**Hand-over after the visit to the equipment rental firm**

They want a self-propelled pallet wrapping robot: it drives round a standing load on the warehouse floor and winds stretch film on it. Their customers hire one for a few weeks at peak season. Nobody has a place for a turntable, and the users change daily. Expect knocks, careless loading and people standing on anything at foot height (allow 75 kg).

What they need:

- Loads from 600 × 600 mm in plan, with no upper limit, and up to 1.9 m high. Film must start within 100 mm of the floor.
- A free lane of 1.2 m along each side of the load is all they can promise.
- Standard film rolls: 500 mm wide, 76 mm core, up to 250 mm across and 17 kg. Film tension adjustable up to 120 N.
- 45 m/min in open aisles, 70 m/min inside a fence. In open aisles, a person it runs into may meet nothing rigid before it has stopped.
- If a lifting part breaks, nothing may drop more than 50 mm.
- 80 loads on a charge, then recharged within 10 hours from a 100 to 240 V socket. 24 V on board, 0.7 kW installed.
- 300 kg at most without film.
- For delivery by van it must pack to 1.2 m high and 2.3 m long. Their trucks lift it with forks of 120 × 40 mm at 275 mm centres.
- Dry, level concrete indoors, 0 to 40 °C. EN 415-6 applies.

Volume is 300 a year. It is a middle-priced product: the firm counts repair hours as closely as the purchase price.

Our shop cuts, folds (1.25 m press brake), welds, machines and coats. Suppliers cover castings, forgings, mouldings, formed plastics, profiles, springs, rubber and electronics.

# The design

## What the brief turns into

With 500 mm film, wrapping from 100 mm to 1.9 m takes at least 1,300 mm of lift. The robot must find its way round any load, inside a 1.2 m lane, without floor marks. The hard cases are a person in its path, a person standing on it, and a broken hoist.

## Choices that set the layout

| Question | Chosen | Rejected, and why |
|---|---|---|
| Following the load | A wheel on an arm touches the load and steers the front wheel; a spring turns it inward | Scanner and steering motor: one more drive and more electronics for a rental depot to repair |
| Wheels | Three, the front one driven and steered | Four: needs suspension to keep the driven wheel on the floor |
| Hoist | Roller chain inside a mast | Screw of 10 mm lead: 500 rpm for 5 m/min, greased, over 1.9 m beside the film |
| Mast | 200 mm channel, open to the rear | Closed tube: stiffer in twist, but chain and rails would lie outside |
| Soft front | Sliding plastic band | Foam: a 124 mm stop at 60% compression needs 207 mm of depth |
| Battery | Two 12 V, 100 Ah lead units | Lithium: lighter, but dearer, and weight low down is welcome |

## Steering without a motor

The feeler wheel, 340 mm across, stands 625 mm from the steering axis, 64° to the right of the heading. The spring pulls about 230 N at a 98 mm lever, 22 N m. Running straight, the feeler leads the axis by 274 mm, so it presses on the load with about 80 N. Steering locks at 35° left and 50° right; wrapping takes about 42° to the right. Beyond 38° to the left, the wheel drive's brake would cut the bumper's slide short. The price is a wider left turn by tiller, about a point 864 mm beside the middle of the rear axle.

A person on the feeler wheel loads the 15 mm flange of its arm most. At the outer screw, 736 N × 489 mm on a net section of 51 × 15 mm gives 188 MPa. With the foot on the tyre's outer edge it is 736 N × 659 mm / 1,912 mm³ = 254, where S235 would yield at 235, so the flange is of S355. A 12 mm flange would see 396.

The steering shaft turns in two taper roller bearings of 30 mm bore. The same load bends it at 736 N × 625 mm / 2,525 mm³ = 182 MPa, and at 232 with the foot on the tyre's outer edge, hence S355. A folding tiller on the steering plate lets a user walk the robot to the job.

On the tyre's edge, a person would also tip the robot: 736 N × 795 mm needs the centre of its 250 kg to lie 239 mm inside the line from the front wheel to the right one, almost at the rear axle (274 mm). A leg of 30 mm square bar under the arm therefore stands 10 mm clear of the floor, like the feet at the rear. It is welded to the arm, since the spindle's height is reset by up to 75 mm. It passes the bumper by 20 mm and the tyre by 49 mm, and is narrower than the arm, so it takes no more room at the load's corners.

## Driving, and stopping for a person

Film tension of 150 N, roll drag of about 25 N and rolling resistance of 79 N (3% of 267 kg) make 254 N. The 450 W motor gives 1.34 N m × 25 × 0.9 = 30 N m, or 300 N at the 200 mm wheel, at 128 rpm: 80 m/min.

The spring-applied brake gives 5 × 25 = 125 N m, or 1,250 N. Against 275 kg, rounded up for the robot with a full roll, and a rotor equal to an estimated 83 kg, that is 3.5 m/s². With an estimated 25 mm to trip and 25 ms of delay, the robot stops in 25 + 19 + 80 = 124 mm from 45 m/min. From 50 m/min it would take 145 mm, 10 more than the tiller stands behind the nose, so the driver's limit is sealed at 45.

The band therefore slides 100 mm on ball bushings, and then folds. Cams on its guides force safety switches open within 5 mm of guide travel. A side push bends the band onto a second pair.

## Mast, hoist and film

The carriage (about 25 kg) and a full roll weigh some 410 N. The 200 W worm gearmotor gives 0.73 N m × 80 × 0.4 on a 24.5 mm sprocket radius, rated at 900 N. Stroke is 1,550 mm. Four acetal rollers run in two channel rails.

The carriage hangs from the tail of a pawl. If the chain's pull goes, a spring throws the pawl into a rack of 25 mm pitch.

Film passes an 80 mm rubber-covered roller on a 6 N m powder brake: 6 / 0.04 = 150 N. At 70 m/min and 120 N that makes 140 W of heat, so the brake has fins and a fan.

## How the pieces are made at 300 a year

| Pieces | Material | Process and what it asks |
|---|---|---|
| Deck 6 mm, skirts and bulkheads 3 mm, mast cheeks 6 mm | S235 | Laser, folding, welding, powder coat; shapes that unfold flat |
| Mast, 3 mm | S235 | Roll formed: at 1,948 mm it is too long for our brake; constant section |
| Steering plate, 20 mm | S235 | Plasma cut; tongue milled to 22.4 mm for the tiller's cheeks |
| Steering shaft; housing, stub axles, roller studs | S355; C45 | Turned |
| Tiller, feeler arm | S235 box tube | Bent |
| Feeler arm's flange, 15 mm; its leg, 30 mm | S355; S235 | Plasma cut, drilled; sawn, top milled to the arm's bend |
| Bumper band, 6 mm | PP | Cut flat, bent hot |
| Bumper guides; guide rollers, spool ends | Acetal | Milled; turned |
| Hood, 2.5 mm | ABS | Vacuum formed; at least 3° of draft |
| Film brake cover, 3 mm | ABS | Injection moulded; drafted, even wall |
| Film rollers | Aluminium, NBR sleeve on one | Sawn tube, turned ends, bonded |
| Chain guard | Aluminium 6063 | Extruded, sawn, drilled |

Wheels, motors with gearboxes, bearings, chains, switches, safety relay, drivers and charger are bought.

## Cables that move

- Motor, brake and pulse leads hang in a loop between a clip on the steering plate and one under the deck.
- The tiller's cable plugs in behind its hinge and enters the hollow steering shaft.
- The carriage's cable runs in an energy chain inside the chain guard, apart from chain and rack.

## Building, packing and repair

1. Weld and coat the frames. Slide in the complete bumper from the front.
2. Fit the rear wheels and steering bearings, raise the steering with its drive into them, then add spring and feeler arm.
3. Build the lift inside the mast. Hoist the mast between its cheeks, enter the bolts, and fill the 1 mm gap on each side with slotted shims.
4. Add guard, carriage, panel and electrics. Connect the batteries last, then fit hood, tiller and feeler wheel.

For the van, hood, tiller and film come off, the mast's cables are unplugged, and the mast folds forward about its upper bolts. Three screws hold the hood, in open slots.

## Check against the brief

| Target | Verdict |
|---|---|
| 600 × 600 mm loads | To be tested; the flank should pass the corners by about 48 mm |
| 1.9 m high, start within 100 mm | Height met: film covers 76 to 2,126 mm between the rubber stops, about 92 to 2,110 mm between the limit sensors. Start to be tested: that leaves 8 mm for the film's narrowing under tension; if it takes more, the lower sensor must move toward the stop, 16 mm further down |
| 1.2 m lane | Met along the sides: 1,076 mm from load to axle screws; the swing round corners to be tested |
| Film roll | Met; a 250 mm roll passes the brake cover by only 3 mm |
| Tension 120 N | Met by the brake: 150 N; the film's grip on the roller, and the brake's temperature in air of 40 °C, to be tested |
| 45 and 70 m/min | Met: 45 as sealed, and 80 where a fence lets the limit be raised |
| Nothing rigid before it stops | Missed beside the band: the feeler wheel leads the nose by 84 mm and has no switch. A sprung guard with safety switches must run ahead of wheel, arm and leg and give at least 124 mm; its way round the load's corners has to be tested. Ahead of the band, to be tested: from 45 m/min it needs 124 mm; the tiller, at knee height, stands 135 mm behind the nose |
| Drop under 50 mm | Broken chain: to be tested, one 25 mm pitch plus the pawl's swing. Broken gearbox: to be tested, as the running chain still drags on the pawl. Broken pawl or pivot: missed, nothing catches the carriage; a slack steel link from the chain's upper end to the trolley must do so within 50 mm, and its shock load has to be worked out |
| 80 loads | To be tested: about 14 Wh each, 1.1 of 2.4 kWh |
| Recharge in 10 h | Socket met: the charger takes 100 to 240 V. Hours to be tested: even from 80% discharged, 80 Ah / 12 A = 6.7 h, plus the slow end of the charge |
| 24 V, 0.7 kW | Met by two 12 V batteries in series and by the motors: 450 + 200 = 650 W. Brakes, contactor, screen, fan and beacon add 66 W; whether the firm counts them has to be asked |
| 300 kg | Met: 250 kg |
| Packed 1.2 × 2.3 m | Met: 1.04 × 2.07 m |
| Forks | Pockets met: 148 × 47 mm clear, 275 mm apart; balance to be tested, as mast and carriage weigh on the rear fork |
| 75 kg person | To be tested: bumper, the feeler wheel's new guard, roll shelf, the knob's grip on the wheel's spindle, the leg's weld under up to 736 N × 795 / 391 = 1,500 N, and its drag if the robot is moving. The flange holds to the tyre's edge: 254 MPa, against 355. Tipping is met by the leg: a foot on the tyre acts at most 404 mm outside the line from the leg to the right wheel, so the robot's centre must lie 736 N × 404 mm / 2,453 N = 121 mm inside it. That line runs at least 230 mm to the right of the robot's middle, where batteries and mast stand |
| Knocks, careless loading, 0 to 40 °C | To be tested: blows to mast and feeler arm, a roll dropped on its pin, the batteries' capacity at 0 °C, drivers and charger at 40 °C |
| EN 415-6 | To be assessed |
| Middle price, repair hours | Not costed; repair times to be tested |

Two more points stay open. The stop needs a dry floor, since one tyre must pass about 960 N; the load on that tyre and its grip have to be worked out before release, and if they don't suffice, the sealed speed must fall. And the open mast twists under the film's side pull, which acts 308 mm behind its middle. Floor, cap and cheeks reduce that. The twist has to be worked out about the channel's shear centre, which lies ahead of its front wall, and a test must show what remains; if it is too much, the mast needs thicker sheet.

The model that follows doesn't yet have the feeler wheel's guard or the link that catches the carriage. Each of them protects a person, so its release waits for both.

design.py (build123d, millimetres) builds the pieces and their assembly, and ends with product, the parts list, where each made piece names the folder of its shop programs. Its other words: bodies: what moves as one, the first standing still; joins: how the copies of a body hold; joints: a tree, each at 0 in the pose drawn; after: joints that move first; holds_by: the pair that keeps a setting, or hand, or load; stops: copies that meet at the end of a range; couples: gears, screws, belts and cables; followers: pushed along until they touch; rolls: how it runs on the floor; springs: their two ends; cables: drawn only; order: each copy with the way it comes from, and how far; show: about six seconds of the product at work; comes_out: pulls right out; along: threaded on before the wire is fixed; in_place: wound, tied or threaded where it sits; carries: the load of its use; yearly: how many are made in a year; spec: the ratings, loads, sizes and flows of such a product; drives: what moves each axis; tools: tool points with their payload; unit: two parts of one bought reducer or screw. Part 1 of 5:

FILE: design.py
import functools
import math

from build123d import *

# The origin is on the floor under the rear axle. The robot drives toward -x and the load stands at +y.

UP, DOWN, FRONT, REAR, LEFT, RIGHT = (0, 0, 1), (0, 0, -1), (-1, 0, 0), (1, 0, 0), (0, -1, 0), (0, 1, 0)
SIDES = (-1, 1)  # left, right
STANDING, HANGING = (Align.CENTER, Align.CENTER, Align.MIN), (Align.CENTER, Align.CENTER, Align.MAX)
PITCH = {3: 0.5, 4: 0.7, 5: 0.8, 6: 1, 8: 1.25, 10: 1.5, 12: 1.75, 16: 2}  # ISO 261 coarse threads
CLEAR = {3: 3.4, 4: 4.5, 5: 5.5, 6: 6.6, 8: 9, 10: 11, 12: 13.5}  # ISO 273 clearance holes
SHEET = 3  # folded pieces of the chassis, bent at a radius of one thickness
GROMMET_HOLE, SMALL_GROMMET = 40, (14, 8, 16.5)  # cable ways; hole, bore and lip
GRIP = 0.04  # a steel seat that holds a bearing's outer ring is this much under its size
STANDOFF_HOLE, BOARD_POST, HINGE_HOLE = 7.1, (4.2, 12), 10.1  # for self-clinching standoffs M4 and M3, and shoulder screws ISO 7379
CLINCH = {4: (5.4, 7.9, 2), 5: (6.4, 8.7, 2), 6: (8.7, 11, 4)}  # self-clinching nuts: hole, body and height

# Chassis
DECK_Z, DECK_T = 268, 6
UNDER_Z = DECK_Z - DECK_T
HALF_W, NOSE_X, WAIST_X, TAIL_X, TAIL_R, CORNER_R = 320, -402, -124, 84, 650, 30
SKIRT_X, SKIRT_Z, SKIRT_SWEEP, ARCH_R = -425, 20, 16.3, 108
SKIRT_HOLE = (-135, 36)  # it hangs by these to be coated
POCKET_W, POCKET_H, POCKET_XS = 154, 50, (-476, -201)
BULKHEAD_X, BULKHEAD_Z, SPRING_NOTCH = -251, 40, (124, 56)
RIB_Y, RIB_L, RIB_T = 56, 127, 6  # beside the steering housing
BOX_Y, BOX_T = 262, 5  # wheel boxes
FOOT_SIZE, FOOT_Y, FOOT_L, FOOT_Z = 30, 190, 108, 10
CHEEK_Y, CHEEK_T, CHEEK_Z, CHEEK_R = 103, 6, 60, 28
PIVOT_Z, LOCK_Z, PAD_PITCH = 683, 305, 100
LUG, LUG_X, LUG_R, HOOD_SCREW_Z = (20, 22, 10), -324, 316, 282
DECK_WAYS = ((-330, -110), (-50, 200))
BULKHEAD_WAY = (190, 190)
DECK_CLIP, LOOP_CLIP = (-348, -45), (16, 12, 16)  # the clips at both ends of the steering's cable loop: bore, width and reach from the screw
INLET_AT, ISOLATOR_AT, EARTH_AT = (222, 215), (222, 140), (170, 225)  # y and z on the right wheel box
ISOLATOR_D, ISOLATOR_EARS = 40, 58

# Rear wheels
WHEEL_R, WHEEL_W, WHEEL_Y = 100, 50, 307
HUB_W, AXLE_D = 56, 19.98  # hubs take two bearings ISO 15 6204
COLLAR_L = WHEEL_Y - HUB_W / 2 - BOX_Y
CAP_D, CAP_H = 37, 4
AXLE_STUD, HUB_SPACER, AXLE_FLATS = 30, (25, 2), (24, 12)  # flats for a spanner: across and long

# Hood
HOOD_WALL, HOOD_DRAFT, HOOD_GAP, HOOD_SLOT = 2.5, 3, 0.5, (6, 17, 2)
HOOD_CROWN = (645, 681, 658, 626, 608, 518, 360)  # control heights from nose to tail
HOOD_SHOULDER = (112, 150, 110, 30)  # radius between side and crown, from nose to tail
HOOD_RIM_Z, HOOD_LEAN, HOOD_CREASE = DECK_Z + POCKET_H, 4, 8  # above a band along the rim, flanks and tail lean in further; half the width of the crease between them
FLANK_X, FLANK_RAKE, FLANK_BLEND = -470, 0.25, 35  # the slanting blend from nose to flank: its foot, its forward rake and half its width
TROUGH_HALF, TROUGH_Z, TROUGH_FALL = 118, 592, 0.06
NOTCH_W, NOTCH_H, NOTCH_R = POCKET_W + 3, POCKET_H + 1.5, 3
MAST_SLOT_X, MAST_SLOT_W, MAST_SLOT_R = -128, 2 * (CHEEK_Y + CHEEK_T + 2.5), 7

# Bumper
BUMPER_X, BUMPER_R, BUMPER_T, BUMPER_Z, BUMPER_H = -655, 310, 6, 32, 138
BUMPER_TRAVEL, GUIDE_L, GUIDE_W, GUIDE_H = 100, 70, 45, 60  # its guides slide back to the front bulkhead; after that the band itself folds
BUMPER_END, BAND_Y = BULKHEAD_X - BUMPER_TRAVEL, BUMPER_R - BUMPER_T
GUIDE_X, GUIDE_SCREW_Z = BUMPER_END - GUIDE_L, 21
GUIDE_BUSH, GUIDE_HOLE = (26, 68), 18  # outside and length of a linear ball bushing LME16LUU, and the hole in the shoulder ahead of it
BUMPER_SCREWS = [(x, side * GUIDE_SCREW_Z) for x in (10, GUIDE_L - 10) for side in SIDES]  # from the guide's front face and the rod's height
CAM_SCREWS = [(GUIDE_L / 2, side * GUIDE_SCREW_Z) for side in SIDES]
GUIDE_SCREWS = ((-410, 212), (-410, 191), (-380, 212), (-332, 194))  # x and z on the skirt
ROD_Y, ROD_Z, ROD_D, ROD_L = BAND_Y - GUIDE_W / 2, BUMPER_Z + BUMPER_H / 2, 16, WAIST_X - SHEET - GUIDE_X
BRACKET_YS, BRACKET_ZS, BRACKET_END, SPRING_WAY = (216, 246, 262, 298), (84, 180, 256), -320, 28  # switch arm, shelf, leg and flange
SWITCH, SWITCH_HOLES, SWITCH_TIP = (50, 30, 16), ((-8, -10), (-8, 10)), 26.5  # compact limit switch, from the face of its head
SWITCH_GAP, SWITCH_STROKE, SWITCH_ROLLER = 0.5, 5, 12  # its contacts are forced open after 2 mm
CAM, CAM_RAMP, CAM_LIFT, CAM_Y = (BUMPER_TRAVEL + 10, 6, GUIDE_H), 30, 4, BAND_Y - GUIDE_W  # on the guide's inner face; it presses the switch in by its lift
FLANK_SWITCH_AT, GUIDE_SWITCH_AT = (-486, BAND_Y - SWITCH_GAP - SWITCH_TIP), (BUMPER_END - 1, CAM_Y - CAM[1] + CAM_LIFT - SWITCH_TIP)

# Steering; u runs rearward and v to the right of the steering plate
STEER_X, STEER_POSE, LEFT_LOCK, RIGHT_LOCK = -605, 30, 35, 50  # beyond 38 to the left the wheel drive's brake would stand in the bumper's way, to the right the feeler arm ends at the skirt; wrapping takes 42
PLATE_Z, PLATE_T = 215, 20
PLATE_TOP = PLATE_Z + PLATE_T
STOP_R, POST_D, BUFFER_D, BUFFER_H, LEDGE_Z = 100, 30, 40, 27, 225
BUFFER_SLEEVE = (16, 3.5)
POST_ANGLE = LEFT_LOCK - 90 + 2 * math.degrees(math.asin((POST_D + BUFFER_D) / 4 / STOP_R))
SHAFT_HOLE, SHAFT_BORE, SHAFT_THREAD, LEDGE_D, CASE_SINK = 30.2, 14, 13, BUFFER_D + 4, (15, 9)
HOUSING_H, HOUSING_PCD, CONE_Z, CONE_GAP = 62, 84, 278, 20  # for two taper roller bearings ISO 355 32006
SPRING_PIN, SPRING_EYE, SPRING_Z, EYE_R, POST_GROOVE = (-29, 96), (-172, 140), (PLATE_TOP + UNDER_Z) / 2, 7, 7
SOCKET_AT, SHAFT_WAY, PLATE_CLIP = (-68, 44), 10, (184, -21)  # the tiller's socket, its way into the shaft, and the cable loop's clip
LOOP_Z, LOOP_R = 110, 32  # that loop's bottom and bends: it hangs slack from lock to lock
BIGHT_US, BIGHT_Z = (-140, -110), 135  # the tiller's cable hangs in a bight before its plug, which the folding tiller draws out
WHEEL_BRAKE, RELEASE_Z, RELEASE_LIFT = (84, 34), 22, 8  # the brake, and its hand release
CASE_V, CASE_W, INPUT_AT = 30, 46, (113, 79)  # wheel drive: its input shaft lies behind and above the axle
CASE_SCREWS = [(u, v) for u in (-20, 118) for v in (41, 61)]
STAR_V, STAR_D, STAR_T, SENSOR_U, SENSOR_REACH, LUG_T = -36, 52, 5, 165, 36, 5

# Tiller
HINGE_U, HINGE_Z, TILLER_LEAN, TILLER_DOWN = -186, 168, 5.7, 60
JAW_GAP, JAW_T, STOP_PIN_D, STOP_ARM = 22.4, 8, 12, 27
TONGUE_ROOT, TONGUE_RELIEF, STOP_PIN_END = -85, 12, 10  # the cheeks are welded against the plate's milled tongue above the hinge and the stop pin's shoulders behind it
LATCH_ARM, LATCH_HOLE, LATCH_STROKE = 22, (5.5, 8), 6  # an index plunger keeps it folded while the hood comes off
FOOT_BAR, FOOT_TAIL, FOOT_TOP = 20, 32, 135
TUBE, TUBE_WALL, TUBE_START = 25, 2, 58
TUBE_BOLTS, TILLER_PIN, TILLER_ANCHOR = (76, 113), 49, (-115, 223)
TILLER_PATH = (("FEED", 180), ("BEND", 41, 530), ("BEND", 19, 200), ("FEED", 174))
TILLER_SPRING_V, PAD_D, PAD_L = 36, 20, 20
TONGUE_U = HINGE_U + PAD_L + Vector(TUBE / 2, TUBE_START).rotate(Axis.Z, TILLER_LEAN).X
HEAD_L, HEAD_W, HEAD_H, HEAD_T, HEAD_DROP = 90, 66, 44, 2, 19
HEAD_BUTTONS, HEAD_POSTS = ((21, -15), (21, 15)), ((-28, -18), (-3, 18))
GRIP_D, GRIP_HALF, GRIP_R, GRIP_L, GRIP_BACK = 20, 100, 40, 125, 91

# Feeler; r runs outward along its arm
FEELER_ANGLE, FEELER_R, FEELER_Z, FEELER_D, FEELER_W = 64, 625, 212, 340, 86  # the flank passes the corners of a 600 pallet by 48, and of a 1200 x 800 by 71
FEELER_RANGE = (-50, 25)
ARM_W, ARM_H, ARM_WALL, ARM_CORNER, ARM_START, ARM_RISE, ARM_BEND = 40, 30, 2.5, 4, 152, 92, 90
ARM_Z, ARM_KNEE, BLOCK_START, BLOCK_L = PLATE_Z + ARM_H / 2, 360, FEELER_R - 22, 50
ARM_SLOPE = (ARM_RISE - 2 * ARM_BEND * (1 - math.sqrt(0.5))) * math.sqrt(2)
ARM_PATH = (("FEED", ARM_KNEE - ARM_START), ("BEND", 45, ARM_BEND), ("FEED", ARM_SLOPE), ("TURN", 180), ("BEND", 45, ARM_BEND),
            ("FEED", BLOCK_START - ARM_KNEE - (2 * ARM_BEND + ARM_SLOPE) * math.sqrt(0.5)))
ARM_SCREWS, FLANGE_L, FLANGE_W, FLANGE_T = ((114, -16), (114, 16), (136, 0)), 116, 60, 15  # it bears a person who steps on the wheel
SPINDLE_D, SPINDLE_TOP, GROOVE_W, GROOVE_DEPTH = 19.9, 400, 8.2, 3
CENTRE_D = 4  # the spindle is turned against a centre
LEG_R = 391  # a leg under the arm's first bend, between bumper and tyre, keeps a person on the wheel from tipping the robot
ARM_STOP_R = 300
BUFFER_COLLAR, BUFFER_SPIGOT, SPIGOT_HOLE = (40, 15, 6), (10, 5), 10.2  # the post of the arm's buffer: its collar's diameter, height and chamfer, and the spigot that sets it in the deck
BRACKET_NOTCH = (18, 39)  # the right bumper bracket passes that post as the bumper slides in

# Mast and lift
MAST, MAST_X, MAST_Z, MAST_TOP, MAST_R, CAP_T = 200, -22, 46, 2000, 4, 6
MAST_SLOT, GUARD_X, GUARD, GUARD_MOUTH = 118, 60, (98, 25, 2.5), 68  # the chain guard, a lipped channel that is open to the rear, leaves two slots of 10 for the trolley's legs of 4
MAST_BOSS, SHIM_W, SHIM_NOSE = (32, 2), 30, 15
SHIM_T = CHEEK_Y - MAST / 2 - MAST_BOSS[1]  # 0.5 to 2, chosen to fill the gap
GUARD_LUG, GUARD_SCREW_Y, GUARD_WAY, GUARD_R = (50, 20, 10), 15, (-37, 1982), 1
FLOOR_Z, ROOF_Z, WALL_Y = MAST_Z + CAP_T, MAST_TOP - CAP_T, MAST / 2 - SHEET
MAST_WAY_Z = 350
PAD_SIZE, PAD_X = (128, 30, 10), -PAD_PITCH / 2
RAIL_X, RAIL_W, RAIL_LEG = 46, 50, 25
RACK_Z, RACK_PITCH, RACK_TEETH, RACK_T, RACK_W, RACK_DEPTH = 190, 25, 66, 5, 35, 9
CHAIN_PITCH, CHAIN_LINKS, TEETH, CHAIN_X, DRIVE_Z = 12.7, 298, 12, -20, 106  # ISO 606 08B-1
CHAIN_R = CHAIN_PITCH / 2 / math.sin(math.pi / TEETH)
CHAIN_SPAN = (CHAIN_LINKS - TEETH) / 2 * CHAIN_PITCH
IDLER_Z, ANCHOR_PINS, ANCHOR_T, ANCHOR_HOLE = DRIVE_Z + CHAIN_SPAN, (27, 34), 6, 4.5
ANCHOR_Z, SWIVEL_Z = (DRIVE_Z + k * CHAIN_PITCH for k in ANCHOR_PINS)
WORM_Y, WORM_OFFSET, WORM_SCREWS = 49, 35, [(x, y) for x in (-66, 6) for y in (25, 73)]
FORK_W, FORK_T, FORK_TOP, FORK_SCREW_Y, FORK_HOLE, SPROCKET_SPACER = 70, 6, 1961, 17, 12.1, (16, 1.8)
LIMIT_Y = -46
TROLLEY_X, TROLLEY_HALF, TROLLEY_T, TROLLEY_Z, TROLLEY_H = 24, 56, 4, 297, 352
ROLLER_ZS, ROLLER_PLAY, STUD_COLLAR, STUD_THREAD, STUD_HOLE = (320, 620), 0.8, 24, 19, 10.2
STUD_FLATS = (13, 8)  # for a spanner: across and long
ROLLER_D = RAIL_W - 2 * SHEET - ROLLER_PLAY
LIFT_RANGE = (FLOOR_Z + PAD_L - TROLLEY_Z, ROOF_Z - PAD_L - TROLLEY_Z - TROLLEY_H)
PAWL_AT, PAWL_T, PAWL_POST, TROLLEY_POST = (-26, SWIVEL_Z), 8, (-20, 4), (-44, SWIVEL_Z + 58)  # y and z
PAWL_X, PAWL_TAIL, PAWL_LEG, PAWL_THROW, SWIVEL_D = TROLLEY_X - 1.6 - PAWL_T, 11, 73, 7.9, 12  # its tail's half width, its leg, which stands steeply on a tooth, and its swing into the rack
PAWL_STOP = (2, SWIVEL_Z + PAWL_TAIL + 6.5)  # the head of a screw M8
# The carriage's cable lies in an energy chain that hangs in the guard's channel, behind the wall that shuts off chain, rack and pawl.
FEED_CHAIN, FEED_R, FEED_PITCH, FEED_LINKS = (16, 12.5), 38, 13, 133  # width and height, bend radius, pitch and links
FEED_END, FEED_BORE, FEED_FLOOR, FEED_SCREW_ZS = 30, (11, 7), 3.5, (8, 22)  # an end bracket: length, passage, the wall that is screwed on, and its screws
FEED_X, FEED_Y, FEED_ZS = GUARD_X + GUARD[1] / 2, GUARD[2] - GUARD[0] / 2, (1925, 560)  # the fixed and the moving bracket
FEED_BIGHT_Z = (sum(FEED_ZS) + math.pi * FEED_R - FEED_LINKS * FEED_PITCH) / 2 - FEED_R
FEED_CORE = FEED_FLOOR + FEED_BORE[1] / 2  # the cable's middle, from the face that is screwed on
FEED_AT = (0, 640)  # the cable's way through the carriage's back
WIRING_DUCT, WIRING_Y, WIRING_ZS, WIRING_WINDOW, LEAD_PITCH = (25, 1.5), -38, (450, 1930), (1300, 1385), 6.5  # for the fixed leads, on the front wall
BEACON_AT, BEACON_D, BEACON_HEIGHTS, BEACON_NECK = (-68, -45), 66, (26, 62, 12), (60, 20)  # base, lens and cap; the base below its collar

# Control panel
PANEL_X, PANEL_Z, PANEL_W, PANEL_H, PANEL_D, PANEL_T = -18, 1440, 168, 300, 40, 2
PANEL_POSTS = [(x, y) for x in (-57, 57) for y in (-139, 139)]
PANEL_SCREWS, WINDOW, WINDOW_Y, WINDOW_R = [(x, y) for x in (-24, 24) for y in (-40, 120)], (64, 84), -100, 8
SCREEN_Y, BEZEL, SCREEN, SCREEN_HOLE = 41.5, (140, 172), (86, 127), (120, 152)
FRAME, FRAME_NOTCH = (134, 166), (104, 84, 9)  # the screen's raised frame, and its notch above and below
SCREEN_SCREWS = [(x, SCREEN_Y + y) for x in (-65, 65) for y in (-72, 72)]
BUTTON_Y, BUTTON_PITCH, ESTOP_Y = -69, 43, -118

# Film carriage
BACK_X, BACK_T, BACK_YS, WING_X, WING_TOP = 90, 4, (-110, 180), 152, 806
SHELF_Z, SHELF_T, SHELF_END, TOP_Z, TOP_T, LID_YS = 285, 6, 352, 824, 5, (55, 165)
EDGE, EDGE_WAY = (15, 25), (125, -40)  # the safety edge frames the whole shelf and hangs below all steel; it trips after 2 mm, and the lift stands after 3 more
CARRIAGE_SCREWS = [(y, z) for y in (-72, 72) for z in (330, 590)]
TOP_SCREWS = [(120, y) for y in (70, 110, 150)]
ROLL_AT, ROLL_D, ROLL_H, CORE_D, PIN_D, PIN_L = (304, -65), 180, 500, 76, 30, 420
BRAKE_AT, IDLE_AT, FILM_ROLLER_D, IDLE_D, ROLLER_GAP, RING_PCD, RING_H = (208, 111), (286, 138), 80, 40, 6, 66, 15  # a roll of 250 drops past them
FLOAT = 1  # each film roller's upper bearing is free by this much, to suit the welded frame
FILM_ROLLER_L, JOURNAL_FLANGE = TOP_Z - SHELF_Z - 2 * ROLLER_GAP, 3
DRUM_WALL, IDLE_WALL, SPOOL_WALL, JOURNAL_D, PLUG_L, KEYWAY = 3, 2, 2.5, 15, 33, (5, 25, 3)
COVER, COVER_H, COVER_WALL, COVER_BOSS, BOSS_Z, BOX_EARS = 112, 93, 3, 38, 72, 76
FAN, FAN_PITCH, CROWN_VENTS, PLATE_VENT = (60, 15), 50, (36, 50, 54, 50, 36), (56, 9, 46)  # air comes in at the crown, passes the brake's fins and leaves by the top plate
DRAG_WASHER, THRUST_WASHER, DRAG_L = (50, 88, 1), (30.2, 42, 2.5), 22  # the spool's drag: rubbing face, washer under the spring, and the spring as fitted
PHOTOCELL_AT, TOP_WAY = (120, 770), (BRAKE_AT[0] - 43, BRAKE_AT[1] - 43)

# Batteries and switchgear
TRAY_X, TRAY_L, TRAY_HALF, TRAY_H, TRAY_LIP = -366, 364, 172, 173, 28
TRAY_Z = DECK_Z + POCKET_H
BATTERY, BATTERY_XS, TERMINAL_AT = (173, 330, 215), (TRAY_X - 88, TRAY_X + 88), (50, 135)
TERMINAL_BOSS, BOOT_WALL, BOOT_ROOM = (18, 3), 2, (30, 9.4, 12.5)  # under a terminal's boot: the length, width and height of the lug's tunnel
STRAP_W, STRAP_SCREW_Z, STRAP_SLOT = 40, 478, 6
BOARD, BOARD_AT, BOARD_HOLES = (160, 100), (-450, 400), [(x, y) for x in (-75, 75) for y in (-45, 45)]
# The board's plugs stand in two rows, listed from front to rear.
PLUG_ROWS = (("pulse", "tiller", "wheel brake", "lift brake", "lower limit", "upper limit", "encoder", "carriage"), ("supply", "traction", "lift", "charger", "screen", "buttons", "beacon", "relay"))
PLUGS = {name: (17 * (k - 3.5), y) for row, y in zip(PLUG_ROWS, (-40, 40)) for k, name in enumerate(row)} | {"yaw": (72, -26)}
# Each unit on the tray's walls: side, x, width, height and depth. Its two screws stand above and below it.
UNITS = {"Safety relay": (-1, -290, 110, 80, 24), "Yaw sensor": (-1, -210, 30, 40, 20), "Traction driver": (1, -485, 110, 80, 45), "Lift driver": (1, -382, 84, 80, 35),
         "Branch fuses": (1, -314, 40, 80, 40), "Contactor": (1, -262, 48, 80, 60), "Main fuse": (1, -212, 28, 80, 30)}
UNIT_Z, UNIT_EAR, EAR_T = 400, 7, 3
CHARGER, CHARGER_AT, CHARGER_SCREWS = (220, 120, 65), (20, 130), [(y, z) for y in (-95, 95) for z in (-45, 45)]


def at(x, y, z, way=UP, x_dir=None):
    """A place whose z axis points that way."""
    return Plane((x, y, z), x_dir=x_dir or (RIGHT if abs(way[0]) > 0.9 else REAR), z_dir=way).location


def polar(r, angle):
    return r * math.cos(math.radians(angle)), r * math.sin(math.radians(angle))


def profile(*corners):
    """Half the section of a turned piece. A corner is (diameter, z), or (diameter, z, chamfer)."""
    spots = [Vector(d / 2, z) for d, z, *_ in corners]
    points = []
    for k, corner in enumerate(corners):
        ways = [(spots[(k + step) % len(spots)] - spots[k]).normalized() for step in (-1, 1)]
        points += [spots[k] + way * corner[2] for way in ways] if len(corner) > 2 else [spots[k]]
    with BuildSketch(Plane.XZ) as half:
        with BuildLine():
            Polyline(*points, close=True)
        make_face()
    return half.sketch


def folded(points, thickness, radius=None):
    """The section of folded sheet whose middle runs through the points."""
    with BuildSketch() as section:
        with BuildLine():
            FilletPolyline(*points, radius=(radius or thickness) + thickness / 2)
        trace(line_width=thickness)
    return section.sketch


def flange(start, end, thickness, height, ears=0):
    """Folds up a flange on the right of the edge from start to end, of a sheet that lies on z = 0. Ears lengthen it past the bend."""
    along = Vector(end) - Vector(start)
    plane = Plane(Vector(end), x_dir=along.normalized().cross(Vector(UP)), z_dir=-along)
    middle = 1.5 * thickness
    with BuildSketch(plane) as bend:
        with Locations((0, 2 * thickness)):
            Circle(2 * thickness)
            Circle(thickness, mode=Mode.SUBTRACT)
        Rectangle(2 * thickness, 2 * thickness, align=Align.MIN, mode=Mode.INTERSECT)
    with BuildSketch(plane.offset(-ears)) as leg:
        with Locations((middle, 2 * thickness)):
            Rectangle(thickness, height - 2 * thickness, align=(Align.CENTER, Align.MIN))
    extrude(bend.sketch, along.length, dir=plane.z_dir)
    extrude(leg.sketch, along.length + 2 * ears, dir=plane.z_dir)


def tray(length, width, thickness, end_height, side_height, ears=0):
    """A sheet with all four edges folded up."""
    x, y = length / 2 - 2 * thickness, width / 2 - 2 * thickness
    Box(2 * x, 2 * y, thickness, align=STANDING)
    corners = [(-x, -y), (x, -y), (x, y), (-x, y)]
    for k in range(4):
        flange(corners[k], corners[(k + 1) % 4], thickness, end_height if k % 2 else side_height, ears)


def drill(d, depth):
    """A hole down from each current location."""
    Cylinder(d / 2, depth, align=HANGING, mode=Mode.SUBTRACT)


def blind(d, depth):
    """A hole down from each current location that ends in the drill's point."""
    drill(d, depth)
    with Locations((0, 0, -depth)):
        Cone(0, d / 2, 0.3 * d, align=HANGING, mode=Mode.SUBTRACT)


def tap(size, depth):
    """A blind thread down from each current location; its core hole goes three pitches further."""
    drill(size, depth)
    blind(round(size - PITCH[size] + 0.01, 1), depth + 3 * PITCH[size])


def countersink(size, depth):
    """A hole for a screw ISO 10642 down from each current location."""
    drill(CLEAR[size], depth)
    Cone(0, 1.12 * size, 1.12 * size, align=HANGING, mode=Mode.SUBTRACT)


def flats(across, z, length):
    """Mills two flats that face along x, from z upward."""
    with Locations(*[(side * across, 0, z) for side in SIDES]):
        Box(across, 2 * across, length, align=STANDING, mode=Mode.SUBTRACT)


def bent_path(moves):
    """The centre line of bent stock that starts along z and bends toward x, and the place of its end."""
    end, edges = Location(), []
    for move, amount, *radius in moves:
        if move == "FEED":
            edges.append(end * Edge.make_line((0, 0, 0), (0, 0, amount)))
            end *= Pos(0, 0, amount)
        elif move == "TURN":
            end *= Rot(0, 0, amount)
        else:
            middle, last = (Pos(radius[0], 0, 0) * Rot(0, a, 0) * Pos(-radius[0], 0, 0) for a in (amount / 2, amount))
            edges.append(end * Edge.make_three_point_arc((0, 0, 0), middle.position, last.position))
            end *= last
    return Wire(edges), end


# Places that other pieces are set out from
STEER = Pos(STEER_X, 0, 0) * Rot(0, 0, -STEER_POSE)
DRIVE = STEER * at(0, 0, WHEEL_R, LEFT)
TILLER = STEER * Pos(HINGE_U, 0, HINGE_Z) * Rot(0, -TILLER_LEAN, 0)
TILLER_END = TILLER * Pos(0, 0, TUBE_START) * bent_path(TILLER_PATH)[1]
HEAD = TILLER_END * at(HEAD_DROP - HEAD_H, 0, HEAD_L / 2, REAR, UP)
FEELER = STEER * Rot(0, 0, 180 - FEELER_ANGLE)
PANEL = at(PANEL_X, -MAST / 2, PANEL_Z, LEFT)
LIFT_DRIVE = Pos(CHAIN_X, 0, DRIVE_Z)
PAWL = at(PAWL_X, *PAWL_AT, REAR)
ARM_STOP = (Pos(STEER_X, 0, 0) * Rot(0, 0, 180 - FEELER_ANGLE - RIGHT_LOCK) * Pos(ARM_STOP_R, -(ARM_W + BUFFER_D) / 2, 0)).position
FOLDED = Pos(HINGE_U, 0, HINGE_Z) * Rot(0, -TILLER_LEAN - TILLER_DOWN, 0)
TILLER_STOP, LATCH_AT = (FOLDED * Pos((FOOT_BAR + STOP_PIN_D) / 2, 0, -STOP_ARM)).position, (FOLDED * Pos(0, 0, -LATCH_ARM)).position


# Chassis: one weldment, powder coated

def make_deck():
    tail_y = HALF_W - TAIL_R + math.sqrt(TAIL_R**2 - (TAIL_X - WAIST_X) ** 2)
    with BuildPart() as deck:
        with BuildSketch() as plan:
            with BuildLine():
                ThreePointArc((NOSE_X, -HALF_W), (NOSE_X - HALF_W, 0), (NOSE_X, HALF_W))
                for side in SIDES:
                    Line((NOSE_X, side * HALF_W), (WAIST_X, side * HALF_W))
                    TangentArc((WAIST_X, side * HALF_W), (TAIL_X, side * tail_y), tangent=(1, 0))
                Line((TAIL_X, -tail_y), (TAIL_X, tail_y))
            make_face()
            fillet(plan.vertices().group_by(Axis.X)[-1], CORNER_R)
            with Locations((WAIST_X, 0)):
                Rectangle(TAIL_X - WAIST_X, 2 * (CHEEK_Y + CHEEK_T), align=(Align.MIN, Align.CENTER), mode=Mode.SUBTRACT)
            with Locations(*DECK_WAYS):
                Circle(GROMMET_HOLE / 2, mode=Mode.SUBTRACT)
            with Locations((STEER_X, 0)):
                Circle(22, mode=Mode.SUBTRACT)  # steering shaft
            with Locations((ARM_STOP.X, ARM_STOP.Y)):
                Circle(SPIGOT_HOLE / 2, mode=Mode.SUBTRACT)
        extrude(amount=DECK_T)
        with Locations(at(STEER_X, 0, 0, DOWN)), PolarLocations(HOUSING_PCD / 2, 6, 30):
            countersink(6, DECK_T)
        with Locations((*DECK_CLIP, DECK_T)):
            drill(5, DECK_T)
    return deck.part


def skirt(side):
    with BuildPart() as plate:
        with BuildSketch():
            with BuildLine():
                flat = Line((SKIRT_X, side * (HALF_W - SHEET / 2)), (WAIST_X, side * (HALF_W - SHEET / 2)))
                sweep_in = JernArc(flat @ 1, flat % 1, TAIL_R - SHEET / 2, -side * SKIRT_SWEEP)
                land = Line(sweep_in @ 1, sweep_in @ 1 + (sweep_in % 1) * 4)
                JernArc(land @ 1, land % 1, CORNER_R - SHEET / 2, -side * 70)
            trace(line_width=SHEET)
        extrude(amount=UNDER_Z - SKIRT_Z, dir=UP)
        with BuildSketch(Plane.XZ.offset(-side * HALF_W)):  # wheel arch, cut nearly square to the swept plate
            with Locations((0, WHEEL_R - SKIRT_Z)):
                Circle(ARCH_R)
                Rectangle(2 * ARCH_R, WHEEL_R, align=(Align.CENTER, Align.MAX))
                Rectangle(ARCH_R, 95, align=Align.MIN)
        extrude(amount=100, dir=polar(1, side * (90 - SKIRT_SWEEP / 3)), both=True, mode=Mode.SUBTRACT)
        for d, spots in ((CLEAR[6], GUIDE_SCREWS), (4, [SKIRT_HOLE])):
            with Locations(*[at(x, side * HALF_W, z - SKIRT_Z, (0, side, 0)) for x, z in spots]):
                drill(d, SHEET)
    return plate.part


def make_left_skirt():
    return skirt(-1)


def make_right_skirt():
    return skirt(1)


def make_front_bulkhead():
    with BuildPart() as plate:
        with BuildSketch():
            with Locations((0, BULKHEAD_Z)):
                Rectangle(2 * (HALF_W - SHEET), UNDER_Z - BULKHEAD_Z, align=(Align.CENTER, Align.MIN))
            with Locations((SPRING_NOTCH[0], UNDER_Z)):
                RectangleRounded(SPRING_NOTCH[1], 64, 10, mode=Mode.SUBTRACT)  # the steering spring passes here
            with Locations((-BULKHEAD_WAY[0], BULKHEAD_WAY[1])):
                Circle(GROMMET_HOLE / 2, mode=Mode.SUBTRACT)
            with Locations(*[(side * ROD_Y, ROD_Z) for side in SIDES]):
                Circle(SPRING_WAY / 2, mode=Mode.SUBTRACT)  # the bumper's rods and springs pass here
            with Locations(CHARGER_AT), Locations(*CHARGER_SCREWS):
                Circle(CLEAR[5] / 2, mode=Mode.SUBTRACT)
        extrude(amount=SHEET)
    return plate.part


def make_rear_bulkhead():
    with BuildPart() as plate:
        with BuildSketch():
            with Locations((0, BULKHEAD_Z)):
                Rectangle(2 * (HALF_W - SHEET), UNDER_Z - BULKHEAD_Z, align=(Align.CENTER, Align.MIN))
            with Locations(BULKHEAD_WAY):
                Circle(GROMMET_HOLE / 2, mode=Mode.SUBTRACT)
            with Locations((SPRING_EYE[1], SPRING_Z), *[(side * ROD_Y, ROD_Z) for side in SIDES]):
                Circle(CLEAR[8] / 2, mode=Mode.SUBTRACT)
        extrude(amount=SHEET)
    return plate.part


def wheel_box(side):
    y, x = side * (BOX_Y - BOX_T / 2), TAIL_X - BOX_T / 2
    with BuildPart() as box:
        extrude(folded([(WAIST_X, y), (x, y), (x, side * (CHEEK_Y + CHEEK_T))], BOX_T), UNDER_Z - SKIRT_Z, dir=UP)
        with Locations(at(0, side * BOX_Y, WHEEL_R - SKIRT_Z, (0, side, 0))):
            drill(16.3, BOX_T)
        if side > 0:
            with BuildSketch(Plane((TAIL_X, 0, -SKIRT_Z), x_dir=RIGHT, z_dir=REAR)):
                with Locations(INLET_AT):  # appliance inlet IEC 60320 C14
                    RectangleRounded(27.5, 32, 2)
                    with GridLocations(40, 0, 2, 1):
                        Circle(1.5)
                with Locations(ISOLATOR_AT):
                    Circle(ISOLATOR_D / 2 + 0.5)
                    with GridLocations(0, ISOLATOR_EARS, 1, 2):
                        Circle(2)
                with Locations(EARTH_AT):
                    Circle(2.5)
            extrude(amount=-BOX_T, mode=Mode.SUBTRACT)
    return box.part


def make_left_wheel_box():
    return wheel_box(-1)


def make_right_wheel_box():
    return wheel_box(1)


def make_anti_tip_foot():
    with BuildPart() as bar:
        Box(FOOT_SIZE, FOOT_L, FOOT_SIZE, align=(Align.MIN, Align.CENTER, Align.MIN))
    return bar.part


def make_mast_cheek():
    with BuildPart() as cheek:
        with BuildSketch():
            with BuildLine():
                crown = CenterArc((0, PIVOT_Z), CHEEK_R, 8, 134)
                Polyline(crown @ 1, (WAIST_X, 548), (WAIST_X, CHEEK_Z), (TAIL_X, CHEEK_Z), (TAIL_X, 300), crown @ 0)
            make_face()
            with Locations((0, PIVOT_Z), (0, LOCK_Z), (-PAD_PITCH, LOCK_Z), (0, PIVOT_Z - PAD_PITCH)):  # the last one locks the mast when it is folded for shipping
                Circle(CLEAR[10] / 2, mode=Mode.SUBTRACT)
        extrude(amount=CHEEK_T)
    return cheek.part


def fork_pocket(x):
    """An inverted channel whose ends follow the deck's edge; it lies on its back."""
    half = POCKET_W / 2 - 2 * SHEET
    reach = [math.sqrt(HALF_W**2 - min(x + side * POCKET_W / 2 - NOSE_X, 0) ** 2) for side in SIDES]
    with BuildPart() as pocket:
        with BuildSketch():
            with BuildLine():
                for side, y in zip(SIDES, reach):
                    Line((side * half, -y), (side * half, y))
                    ends = (-half, side * reach[0]), (half, side * reach[1])
                    Line(*ends) if x > NOSE_X else RadiusArc(*ends, side * HALF_W)
            make_face()
        extrude(amount=SHEET, dir=UP)
        for side, y in zip(SIDES, reach):
            flange((side * half, -side * y), (side * half, side * y), SHEET, POCKET_H)
    return pocket.part


def make_front_fork_pocket():
    return fork_pocket(POCKET_XS[0])


def make_rear_fork_pocket():
    return fork_pocket(POCKET_XS[1])


def make_deck_rib():
    with BuildPart() as rib:
        with BuildSketch():
            Polygon((0, 0), (0, POCKET_H - 2 * SHEET), (-50, POCKET_H - 2 * SHEET), (-RIB_L, 8), (-RIB_L, 0), align=None)
        extrude(amount=RIB_T, dir=UP)
    return rib.part


def make_hood_lug():
    with BuildPart() as lug:
        Box(*LUG, align=(Align.CENTER, Align.MIN, Align.MAX))
        with Locations((0, HOOD_SCREW_Z - DECK_Z)):
            drill(5, LUG[2])
    return lug.part


def make_stop_post():
    with BuildPart() as post:
        Cylinder(POST_D / 2, UNDER_Z - PLATE_TOP - 2, align=HANGING)
    return post.part


def make_buffer_post():
    (collar, seat, edge), (spigot, depth), stem = BUFFER_COLLAR, BUFFER_SPIGOT, BUFFER_SLEEVE[0]
    with BuildPart() as post:
        revolve(profile((0, -depth), (spigot, -depth, 0.5), (spigot, 0), (collar, 0), (collar, seat, edge), (stem, seat), (stem, seat + BUFFER_H, 1), (0, seat + BUFFER_H)), Axis.Z)
        with Locations((0, 0, seat + BUFFER_H)):
            tap(10, 16)
    return post.part


def make_battery_tray():
    with BuildPart() as pan:
        tray(TRAY_L, 2 * TRAY_HALF, SHEET, TRAY_LIP, TRAY_H)
        wall = lambda side, x, z: at(x - TRAY_X, side * TRAY_HALF, z - TRAY_Z, (0, side, 0))
        with Locations(*[wall(side, x, STRAP_SCREW_Z) for side in SIDES for x in BATTERY_XS]):
            drill(CLINCH[5][0], SHEET)
        with Locations(*[wall(side, x, UNIT_Z + end * (high / 2 + UNIT_EAR)) for side, x, _, high, _ in UNITS.values() for end in SIDES]):
            drill(CLINCH[4][0], SHEET)
        with Locations(*[wall(-1, BOARD_AT[0] + x, BOARD_AT[1] + z) for x, z in BOARD_HOLES]):
            drill(BOARD_POST[0], SHEET)
    return pan.part


def make_battery_strap():
    y, drop = TRAY_HALF + SHEET / 2, TRAY_Z + SHEET + BATTERY[2] - STRAP_SCREW_Z
    with BuildPart() as strap:
        extrude(Plane.YZ * folded([(-y, -drop - 12), (-y, SHEET / 2), (y, SHEET / 2), (y, -drop - 12)], SHEET), STRAP_W / 2, both=True)
        with BuildSketch(Plane.XZ):  # slots take up the battery's height
            with Locations((0, -drop)):
                SlotCenterToCenter(STRAP_SLOT, CLEAR[5], rotation=90)
        extrude(amount=HALF_W, both=True, mode=Mode.SUBTRACT)
    return strap.part


def make_stub_axle():
    end = COLLAR_L + HUB_W - 0.5
    with BuildPart() as axle:
        revolve(profile((0, -AXLE_STUD), (16, -AXLE_STUD, 1.3), (16, 0), (27, 0, 0.5), (27, COLLAR_L, 0.5), (AXLE_D, COLLAR_L), (AXLE_D, end, 1), (0, end)), Axis.Z)
        with Locations((0, 0, end)):
            tap(10, 20)
        flats(AXLE_FLATS[0], 0, AXLE_FLATS[1])
    return axle.part


def make_axle_cap():
    with BuildPart() as cap:
        revolve(profile((CLEAR[10], 0), (27, 0), (27, 1), (CAP_D, 1), (CAP_D, CAP_H, 0.8), (CLEAR[10], CAP_H)), Axis.Z)
    return cap.part


def make_bearing_spacer():
    with BuildPart() as sleeve:
        with BuildSketch():
            Circle(HUB_SPACER[0] / 2)
            Circle(HUB_SPACER[0] / 2 - HUB_SPACER[1], mode=Mode.SUBTRACT)
        extrude(amount=HUB_W / 2 - 14, both=True)
    return sleeve.part


# Hood: a drafted wall that blends into a falling crown, with a trough along its top

def blend(a, b, radius):
    """The distance from two surfaces that meet in a rounded edge."""
    return math.hypot(max(a + radius, 0), max(b + radius, 0)) + min(max(a, b) + radius, 0) - radius


def bezier(values, t):
    n = len(values) - 1
    return sum(math.comb(n, k) * t**k * (1 - t) ** (n - k) * v for k, v in enumerate(values))


def hood_distance(x, y, z):
    """How far a point lies outside the hood's skin."""
    length = TAIL_X - NOSE_X + HALF_W
    t, y = min(max((x - NOSE_X + HALF_W) / length, -0.05), 1.05), abs(y)
    plan = math.hypot(x - NOSE_X, y) - HALF_W if x < NOSE_X else y - HALF_W if x < WAIST_X else math.hypot(x - WAIST_X, y + TAIL_R - HALF_W) - TAIL_R
    rise = (z - HOOD_RIM_Z + math.hypot(z - HOOD_RIM_Z, HOOD_CREASE)) / 2
    flank = (1 + math.tanh((x - FLANK_X + FLANK_RAKE * rise) / FLANK_BLEND)) / 2
    wall = blend(plan, x - TAIL_X, CORNER_R) + math.tan(math.radians(HOOD_DRAFT)) * (z - DECK_Z) + math.tan(math.radians(HOOD_LEAN)) * rise * flank
    crown = bezier(HOOD_CROWN, t)
    slope = (bezier(HOOD_CROWN, t + 0.001) - crown) / (0.001 * length)
    dome = blend(wall, (z - crown) / math.hypot(1, slope), bezier(HOOD_SHOULDER, t))
    trough = blend(y - TROUGH_HALF - 0.35 * (z - TROUGH_Z), TROUGH_Z - TROUGH_FALL * (x + 640) - z, 30)
    return blend(dome, -trough, 32)


def skin_point(origin, way):
    reach = 300
    for _ in range(40):
        gap = hood_distance(*(o + reach * w for o, w in zip(origin, way)))
        reach -= 0.9 * gap
        if abs(gap) < 0.01:
            break
    return Vector(origin) + Vector(way) * reach


@functools.cache
def hood_sections():
    """Arches across the hood. They stand upright amidships and fan down round nose and tail."""
    planes = [(-380, a) for a in range(8, 90, 3)] + [(x, 90) for x in range(-380, -120, 26)] + [(-120, a) for a in range(90, 175, 3)]
    arches = []
    for x, lean in planes:
        c, s = polar(1, lean)
        spot = lambda k: skin_point((x, 0, DECK_Z - 90), (-c * math.cos(k / 43), math.sin(k / 43), s * math.cos(k / 43)))
        fine, run = [spot(k) for k in range(61)], [0]
        for p, q in zip(fine, fine[1:]):
            run.append(run[-1] + (q - p).length)
        row = []
        for k in range(35):
            length = run[-1] * (k / 34) ** 1.25
            i = min(max(j for j, r in enumerate(run) if r <= length), 59)
            row.append(spot(i + (length - run[i]) / (run[i + 1] - run[i])))
        arches.append([Vector(p.X, -p.Y, p.Z) for p in row[:0:-1]] + row)
    return arches


def hood_lining():
    """The same arches on the inside of the wall; the first and the last stay in their planes."""
    def inset(p):
        normal = Vector([hood_distance(*(p + Vector(way) / 2)) - hood_distance(*(p - Vector(way) / 2)) for way in (REAR, RIGHT, UP)])
        return p - normal.normalized() * HOOD_WALL

    arches = [[inset(p) for p in row] for row in hood_sections()]
    for k in (0, -1):
        row = hood_sections()[k]
        normal = (row[0] - row[len(row) // 2]).cross(row[-1] - row[len(row) // 2]).normalized()
        arches[k] = [p - normal * (p - row[0]).dot(normal) for p in arches[k]]
    return arches


def arch(row):
    return Edge.make_spline(row, parameters=list(range(len(row))), scale=False)


HOOD_SCREWS = [Pos(NOSE_X, 0, HOOD_SCREW_Z) * at(0, 0, 0, FRONT, LEFT), *[at(LUG_X, 0, HOOD_SCREW_Z, (0, side, 0), (-side, 0, 0)) for side in SIDES]]


def make_hood():
    sections = [Wire([arch(o), Edge.make_line(o[-1], i[-1]), arch(i[::-1]), Edge.make_line(i[0], o[0])]) for o, i in zip(hood_sections(), hood_lining())]
    with BuildPart() as hood:
        add(Solid.make_loft(sections))
        with BuildSketch(Plane.XZ):  # rim, with a notch over each fork pocket
            with Locations((NOSE_X, DECK_Z + HOOD_GAP)):
                Rectangle(1200, 300, align=(Align.CENTER, Align.MAX))
            with Locations(*[(x, DECK_Z) for x in POCKET_XS]):
                RectangleRounded(NOTCH_W, 2 * NOTCH_H, NOTCH_R)
        extrude(amount=HALF_W + 50, both=True, mode=Mode.SUBTRACT)
        with BuildSketch():
            with Locations((MAST_SLOT_X, 0)):
                RectangleRounded(300, MAST_SLOT_W, MAST_SLOT_R, align=(Align.MIN, Align.CENTER))
        extrude(amount=PIVOT_Z, mode=Mode.SUBTRACT)
        with BuildSketch(*[Plane(place).offset(HALF_W + 2) for place in HOOD_SCREWS]):  # open slots drop over the slackened screws
            with Locations((0, DECK_Z - HOOD_SCREW_Z)):
                RectangleRounded(HOOD_SLOT[0], 2 * HOOD_SLOT[1], HOOD_SLOT[2])
        extrude(amount=-10, mode=Mode.SUBTRACT)
    return hood.part


# Bumper: a springy plastic band on two rigid guides, which roll back along two rods. A push from ahead runs the cam of each guide onto a switch, however the band bends;
# a push from the side bends its flank onto a second switch.

def make_bumper_band():
    r = BUMPER_R - BUMPER_T / 2
    with BuildPart() as band:
        with BuildSketch():
            with BuildLine():
                ThreePointArc((0, -r), (-r, 0), (0, r))
                for side in SIDES:
                    Line((0, side * r), (BUMPER_END - BUMPER_X, side * r))
            trace(line_width=BUMPER_T)
        extrude(amount=BUMPER_H, dir=UP)
        with Locations(*[at(GUIDE_X + x - BUMPER_X, side * BUMPER_R, BUMPER_H / 2 + z, (0, side, 0)) for side in SIDES for x, z in BUMPER_SCREWS]):
            drill(CLEAR[6], BUMPER_T)
    return band.part


def make_bumper_cam():
    length, thickness, height = CAM
    with BuildPart() as cam:
        with BuildSketch():
            Polygon((0, 0), (-thickness / math.tan(math.radians(CAM_RAMP)), thickness), (-length, thickness), (-length, 0), align=None)
        extrude(amount=height / 2, both=True)
        with Locations(*[at(x - GUIDE_L, thickness, z, RIGHT) for x, z in CAM_SCREWS]):
            drill(CLEAR[6], thickness)
    return cam.part


def bumper_bracket(side):
    """Hangs from the skirt, inside the band; it holds the rod's front end, the flank's switch and, on an arm that passes the cam, the guide's switch."""
    (arm_inner, arm_outer, inner, outer), (shelf_z, knee, top), seat = BRACKET_YS, BRACKET_ZS, SWITCH[1] + 10
    x, y, z = GUIDE_X - SHEET / 2, HALF_W - 1.5 * SHEET, shelf_z - SHEET / 2
    tip, tail = FLANK_SWITCH_AT[0] - seat / 2, GUIDE_SWITCH_AT[0] + seat / 2
    with BuildPart() as bracket:
        extrude(Plane.XY.offset(knee) * folded([(x, side * inner), (x, side * y), (BRACKET_END, side * y)], SHEET), top - knee, dir=UP)
        extrude(Plane.XZ.offset(-side * inner) * folded([(x, knee), (x, z), (tip, z)], SHEET), outer - inner, dir=(0, side, 0))
        with BuildSketch(Plane.XY.offset(shelf_z)):
            corners = ((tip, inner), (tip, arm_inner), (tail, arm_inner), (tail, arm_outer), (tip + seat, arm_outer), (tip + seat, inner))
            Polygon(*[(cx, side * cy) for cx, cy in corners][::side], align=None)
        extrude(amount=SHEET, dir=DOWN)
        with Locations(at(GUIDE_X, side * ROD_Y, ROD_Z, REAR)):
            drill(CLEAR[8], SHEET)
        with Locations(*[at(sx, side * (HALF_W - SHEET), sz, (0, side, 0)) for sx, sz in GUIDE_SCREWS]):
            drill(6, SHEET)
        with Locations(*[(sx + across, side * (sy + back), shelf_z) for sx, sy in (FLANK_SWITCH_AT, GUIDE_SWITCH_AT) for back, across in SWITCH_HOLES]):
            drill(4, SHEET)
    return bracket.part


def make_left_bumper_bracket():
    return bumper_bracket(-1)


def make_right_bumper_bracket():
    with BuildPart() as bracket:
        add(bumper_bracket(1))
        with Locations((GUIDE_X, BRACKET_YS[2], BRACKET_ZS[2])):
            Box(SHEET, *BRACKET_NOTCH, align=(Align.MAX, Align.MIN, Align.MAX), mode=Mode.SUBTRACT)
    return bracket.part


def make_bumper_guide():
    with BuildPart() as block:  # the spring keeps the bushing on its shoulder
        Box(GUIDE_L, GUIDE_W, GUIDE_H, align=(Align.MIN, Align.CENTER, Align.CENTER))
        with Locations(at(GUIDE_L, 0, 0, REAR)):
            drill(GUIDE_HOLE, GUIDE_L)
            drill(GUIDE_BUSH[0] - 2 * GRIP, GUIDE_BUSH[1])
            Cone(0, GUIDE_BUSH[0] / 2 + 0.5, GUIDE_BUSH[0] / 2 + 0.5, align=HANGING, mode=Mode.SUBTRACT)
        with Locations(*[at(x, -GUIDE_W / 2, z, LEFT) for x, z in BUMPER_SCREWS], *[at(x, GUIDE_W / 2, z, RIGHT) for x, z in CAM_SCREWS]):
            tap(6, 20)
    return block.part


def make_bumper_rod():
    with BuildPart() as rod:
        revolve(profile((0, 0), (ROD_D, 0, 0.5), (ROD_D, ROD_L, 0.5), (0, ROD_L)), Axis.Z)
        with Locations(at(0, 0, ROD_L), at(0, 0, 0, DOWN)):
            tap(8, 16)
    return rod.part


def hooked(first, second, pins, wire):
    """The two points where a tension spring's hooks lie behind pins of these diameters."""
    way = (second - first).normalized()
    return first - way * (pins[0] + wire) / 2, second + way * (pins[1] + wire) / 2


# Each coil spring: outside diameter, wire, active coils, free length
BUMPER_SPRING, STEERING_SPRING, TILLER_SPRING, PAWL_SPRING, DRAG_SPRING = (22, 1.6, 28, 265), (20, 3, 100, 331), (30, 3, 10, 81), (12, 1.6, 14, 42), (37, 3, 3, 38)
STEERING_HOOKS = hooked((STEER * Pos(*SPRING_PIN, SPRING_Z)).position, Vector(SPRING_EYE[0] - EYE_R, SPRING_EYE[1], SPRING_Z), (POST_GROOVE, 6), STEERING_SPRING[1])
TILLER_HOOKS = [hooked((TILLER * Pos(0, side * TILLER_SPRING_V, TILLER_PIN)).position, (STEER * Pos(TILLER_ANCHOR[0], side * TILLER_SPRING_V, TILLER_ANCHOR[1])).position, (8, 8), TILLER_SPRING[1]) for side in SIDES]
PAWL_HOOKS = hooked((PAWL * Pos(*PAWL_POST, -6)).position, Vector(PAWL.position.X - 6, *TROLLEY_POST), (4, 4), PAWL_SPRING[1])


def span(hooks):
    return round((hooks[1] - hooks[0]).length, 2)


def make_bumper_spring():
    return tube(*BUMPER_SPRING[:2], ROD_L - GUIDE_L)


def make_drag_spring():
    return tube(*DRAG_SPRING[:2], DRAG_L)

def tension_spring(sizes, hooks):
    """The coil as a plain tube, with a loop at each end."""
    outer, wire, length = *sizes[:2], span(hooks)
    r = (outer - wire) / 2
    with BuildPart() as spring:
        with Locations((0, 0, 2 * r)):
            add(tube(outer, wire, length - 4 * r))
        with Locations(*[at(0, 0, z, LEFT) for z in (r, length - r)]):
            Torus(r, wire / 2)
        with Locations(*[(side * r, 0, z) for side in SIDES for z in (r, length - 2 * r - wire)]):
            Cylinder(0.45 * wire, r + wire, align=STANDING)
        Box(2 * outer, 2 * outer, length, align=STANDING, mode=Mode.INTERSECT)
    return spring.part


def make_steering_spring():
    return tension_spring(STEERING_SPRING, STEERING_HOOKS)


def make_tiller_spring():
    return tension_spring(TILLER_SPRING, TILLER_HOOKS[0])


def make_pawl_spring():
    return tension_spring(PAWL_SPRING, PAWL_HOOKS)


# Steering

def on_arm(r, across):
    """A point of the feeler arm's frame on the steering plate."""
    spot = Vector(r, across).rotate(Axis.Z, 180 - FEELER_ANGLE)
    return spot.X, spot.Y


def make_steering_plate():
    jaw, root = JAW_GAP / 2, TONGUE_ROOT
    with BuildPart() as plate:
        with BuildSketch() as plan:
            Polygon((TONGUE_U, -jaw), (root, -jaw), (root, -35), (35, -80), (85, -112), (195, -112), (195, -20), (140, CASE_V + CASE_W), (50, CASE_V + CASE_W),
                    (10, 118), on_arm(ARM_START - 14, -ARM_W * 0.9), on_arm(ARM_START - 2, -30), on_arm(ARM_START - 2, 30), (root, 42), (root, jaw), (TONGUE_U, jaw), align=None)
            fillet([v for v in plan.vertices() if v.X > 100], 8)
            with Locations((0, -STOP_R)):
                Circle(BUFFER_D / 2 - 2)
                Rectangle(BUFFER_D - 4, 50, align=(Align.CENTER, Align.MIN))
            Circle(SHAFT_HOLE / 2, mode=Mode.SUBTRACT)
            with Locations((root, 0)), GridLocations(0, JAW_GAP + TONGUE_RELIEF, 1, 2):
                Circle(TONGUE_RELIEF / 2, mode=Mode.SUBTRACT)  # the cutter runs out here, so that the cheeks lie flat
        extrude(amount=PLATE_T)
        with Locations((0, -STOP_R, PLATE_T)):  # the buffer's ledge
            drill(LEDGE_D, PLATE_TOP - LEDGE_Z)
        with Locations(*[(u, v, PLATE_T) for u, v in CASE_SCREWS]):
            drill(*CASE_SINK)
            drill(CLEAR[8], PLATE_T)
        with Locations(*[(u, v, PLATE_T) for u, v in [(0, -STOP_R), SPRING_PIN, *[on_arm(*spot) for spot in ARM_SCREWS]]]):
            drill(8, PLATE_T)
        with Locations(at(TONGUE_U, 0, PLATE_T / 2, FRONT)):
            tap(6, 20)
        for d, place in ((16, SOCKET_AT), (5, PLATE_CLIP)):  # M16 x 1.5 for a socket IEC 61076-2-101
            with Locations((*place, PLATE_T)):
                drill(d, PLATE_T)
    return plate.part


SHAFT_TOP = CONE_Z + 2 * 17 + CONE_GAP + 11


def make_steering_shaft():
    seat, top = CONE_Z - PLATE_TOP, SHAFT_TOP - PLATE_TOP
    with BuildPart() as shaft:  # hollow for the tiller's cable; its end has a thread M30 x 1.5
        revolve(profile((SHAFT_BORE, -14, 1), (30, -14, 0.5), (30, 0), (40, 0), (40, seat, 1.5), (30, seat), (30, top, 1), (SHAFT_BORE, top, 1)), Axis.Z)
        with Locations(at(-20, 0, SPRING_Z - PLATE_TOP, FRONT)):
            drill(SHAFT_WAY, 20)
    return shaft.part


def make_steering_housing():
    with BuildPart() as housing:
        revolve(profile((62, 0, 0.5), (98, 0, 0.5), (98, 12, 0.5), (70, 12), (70, HOUSING_H, 0.5), (55 - GRIP, HOUSING_H, 0.5), (55 - GRIP, 7.5, 0.5), (62, 7.5)), Axis.Z)
        with Locations(*[(0, 0, CONE_Z - DECK_Z + 17 + z) for z in (2.15, CONE_GAP)]):
            drill(58, 2.15)  # grooves for circlips DIN 472
        with Locations((0, 0, 12)), PolarLocations(HOUSING_PCD / 2, 6, 30):
            drill(6, 12)
    return housing.part


def make_buffer_sleeve():
    return tube(*BUFFER_SLEEVE, BUFFER_H)


def make_pulse_star():
    with BuildPart() as star:
        with BuildSketch():
            Circle(14)
            with PolarLocations(0, 4):
                Rectangle(STAR_D, 8)
                Rectangle(STAR_D, 8, rotation=45)
            with BuildSketch(mode=Mode.SUBTRACT):  # a bore with a flat
                Circle(5.1)
                with Locations((4.1, 0)):
                    Rectangle(4, 10, align=(Align.MIN, Align.CENTER), mode=Mode.SUBTRACT)
        extrude(amount=STAR_T)
    return star.part


def make_sensor_bracket():
    size = 12  # M12 x 1 for an inductive sensor IEC 60947-5-2
    with BuildPart() as bracket:
        with BuildSketch():
            Circle(size / 2 + 7)
            Rectangle(size + 14, SENSOR_REACH, align=(Align.CENTER, Align.MAX))
            Circle(size / 2, mode=Mode.SUBTRACT)
        extrude(amount=LUG_T)
    return bracket.part


# Tiller

def make_tiller_cheek():
    with BuildPart() as cheek:
        with BuildSketch() as outline:
            Polygon((-203, 142), (-106, 142), (-78, 170), (-78, PLATE_Z), (-87, PLATE_Z), (-87, 247), (-95, 255), (-150, 255), (-150, 192), (-172, 192), (-172, 200), (-203, 200), align=None)
            fillet([v for v in outline.vertices() if v.X < -200], 3)
            with Locations((HINGE_U, HINGE_Z)):
                Circle(HINGE_HOLE / 2, mode=Mode.SUBTRACT)
            with Locations((TILLER_STOP.X, TILLER_STOP.Z)):
                Circle(STOP_PIN_END / 2 + 0.1, mode=Mode.SUBTRACT)
            with Locations(TILLER_ANCHOR):
                Circle(4, mode=Mode.SUBTRACT)
        extrude(amount=JAW_T)
    return cheek.part
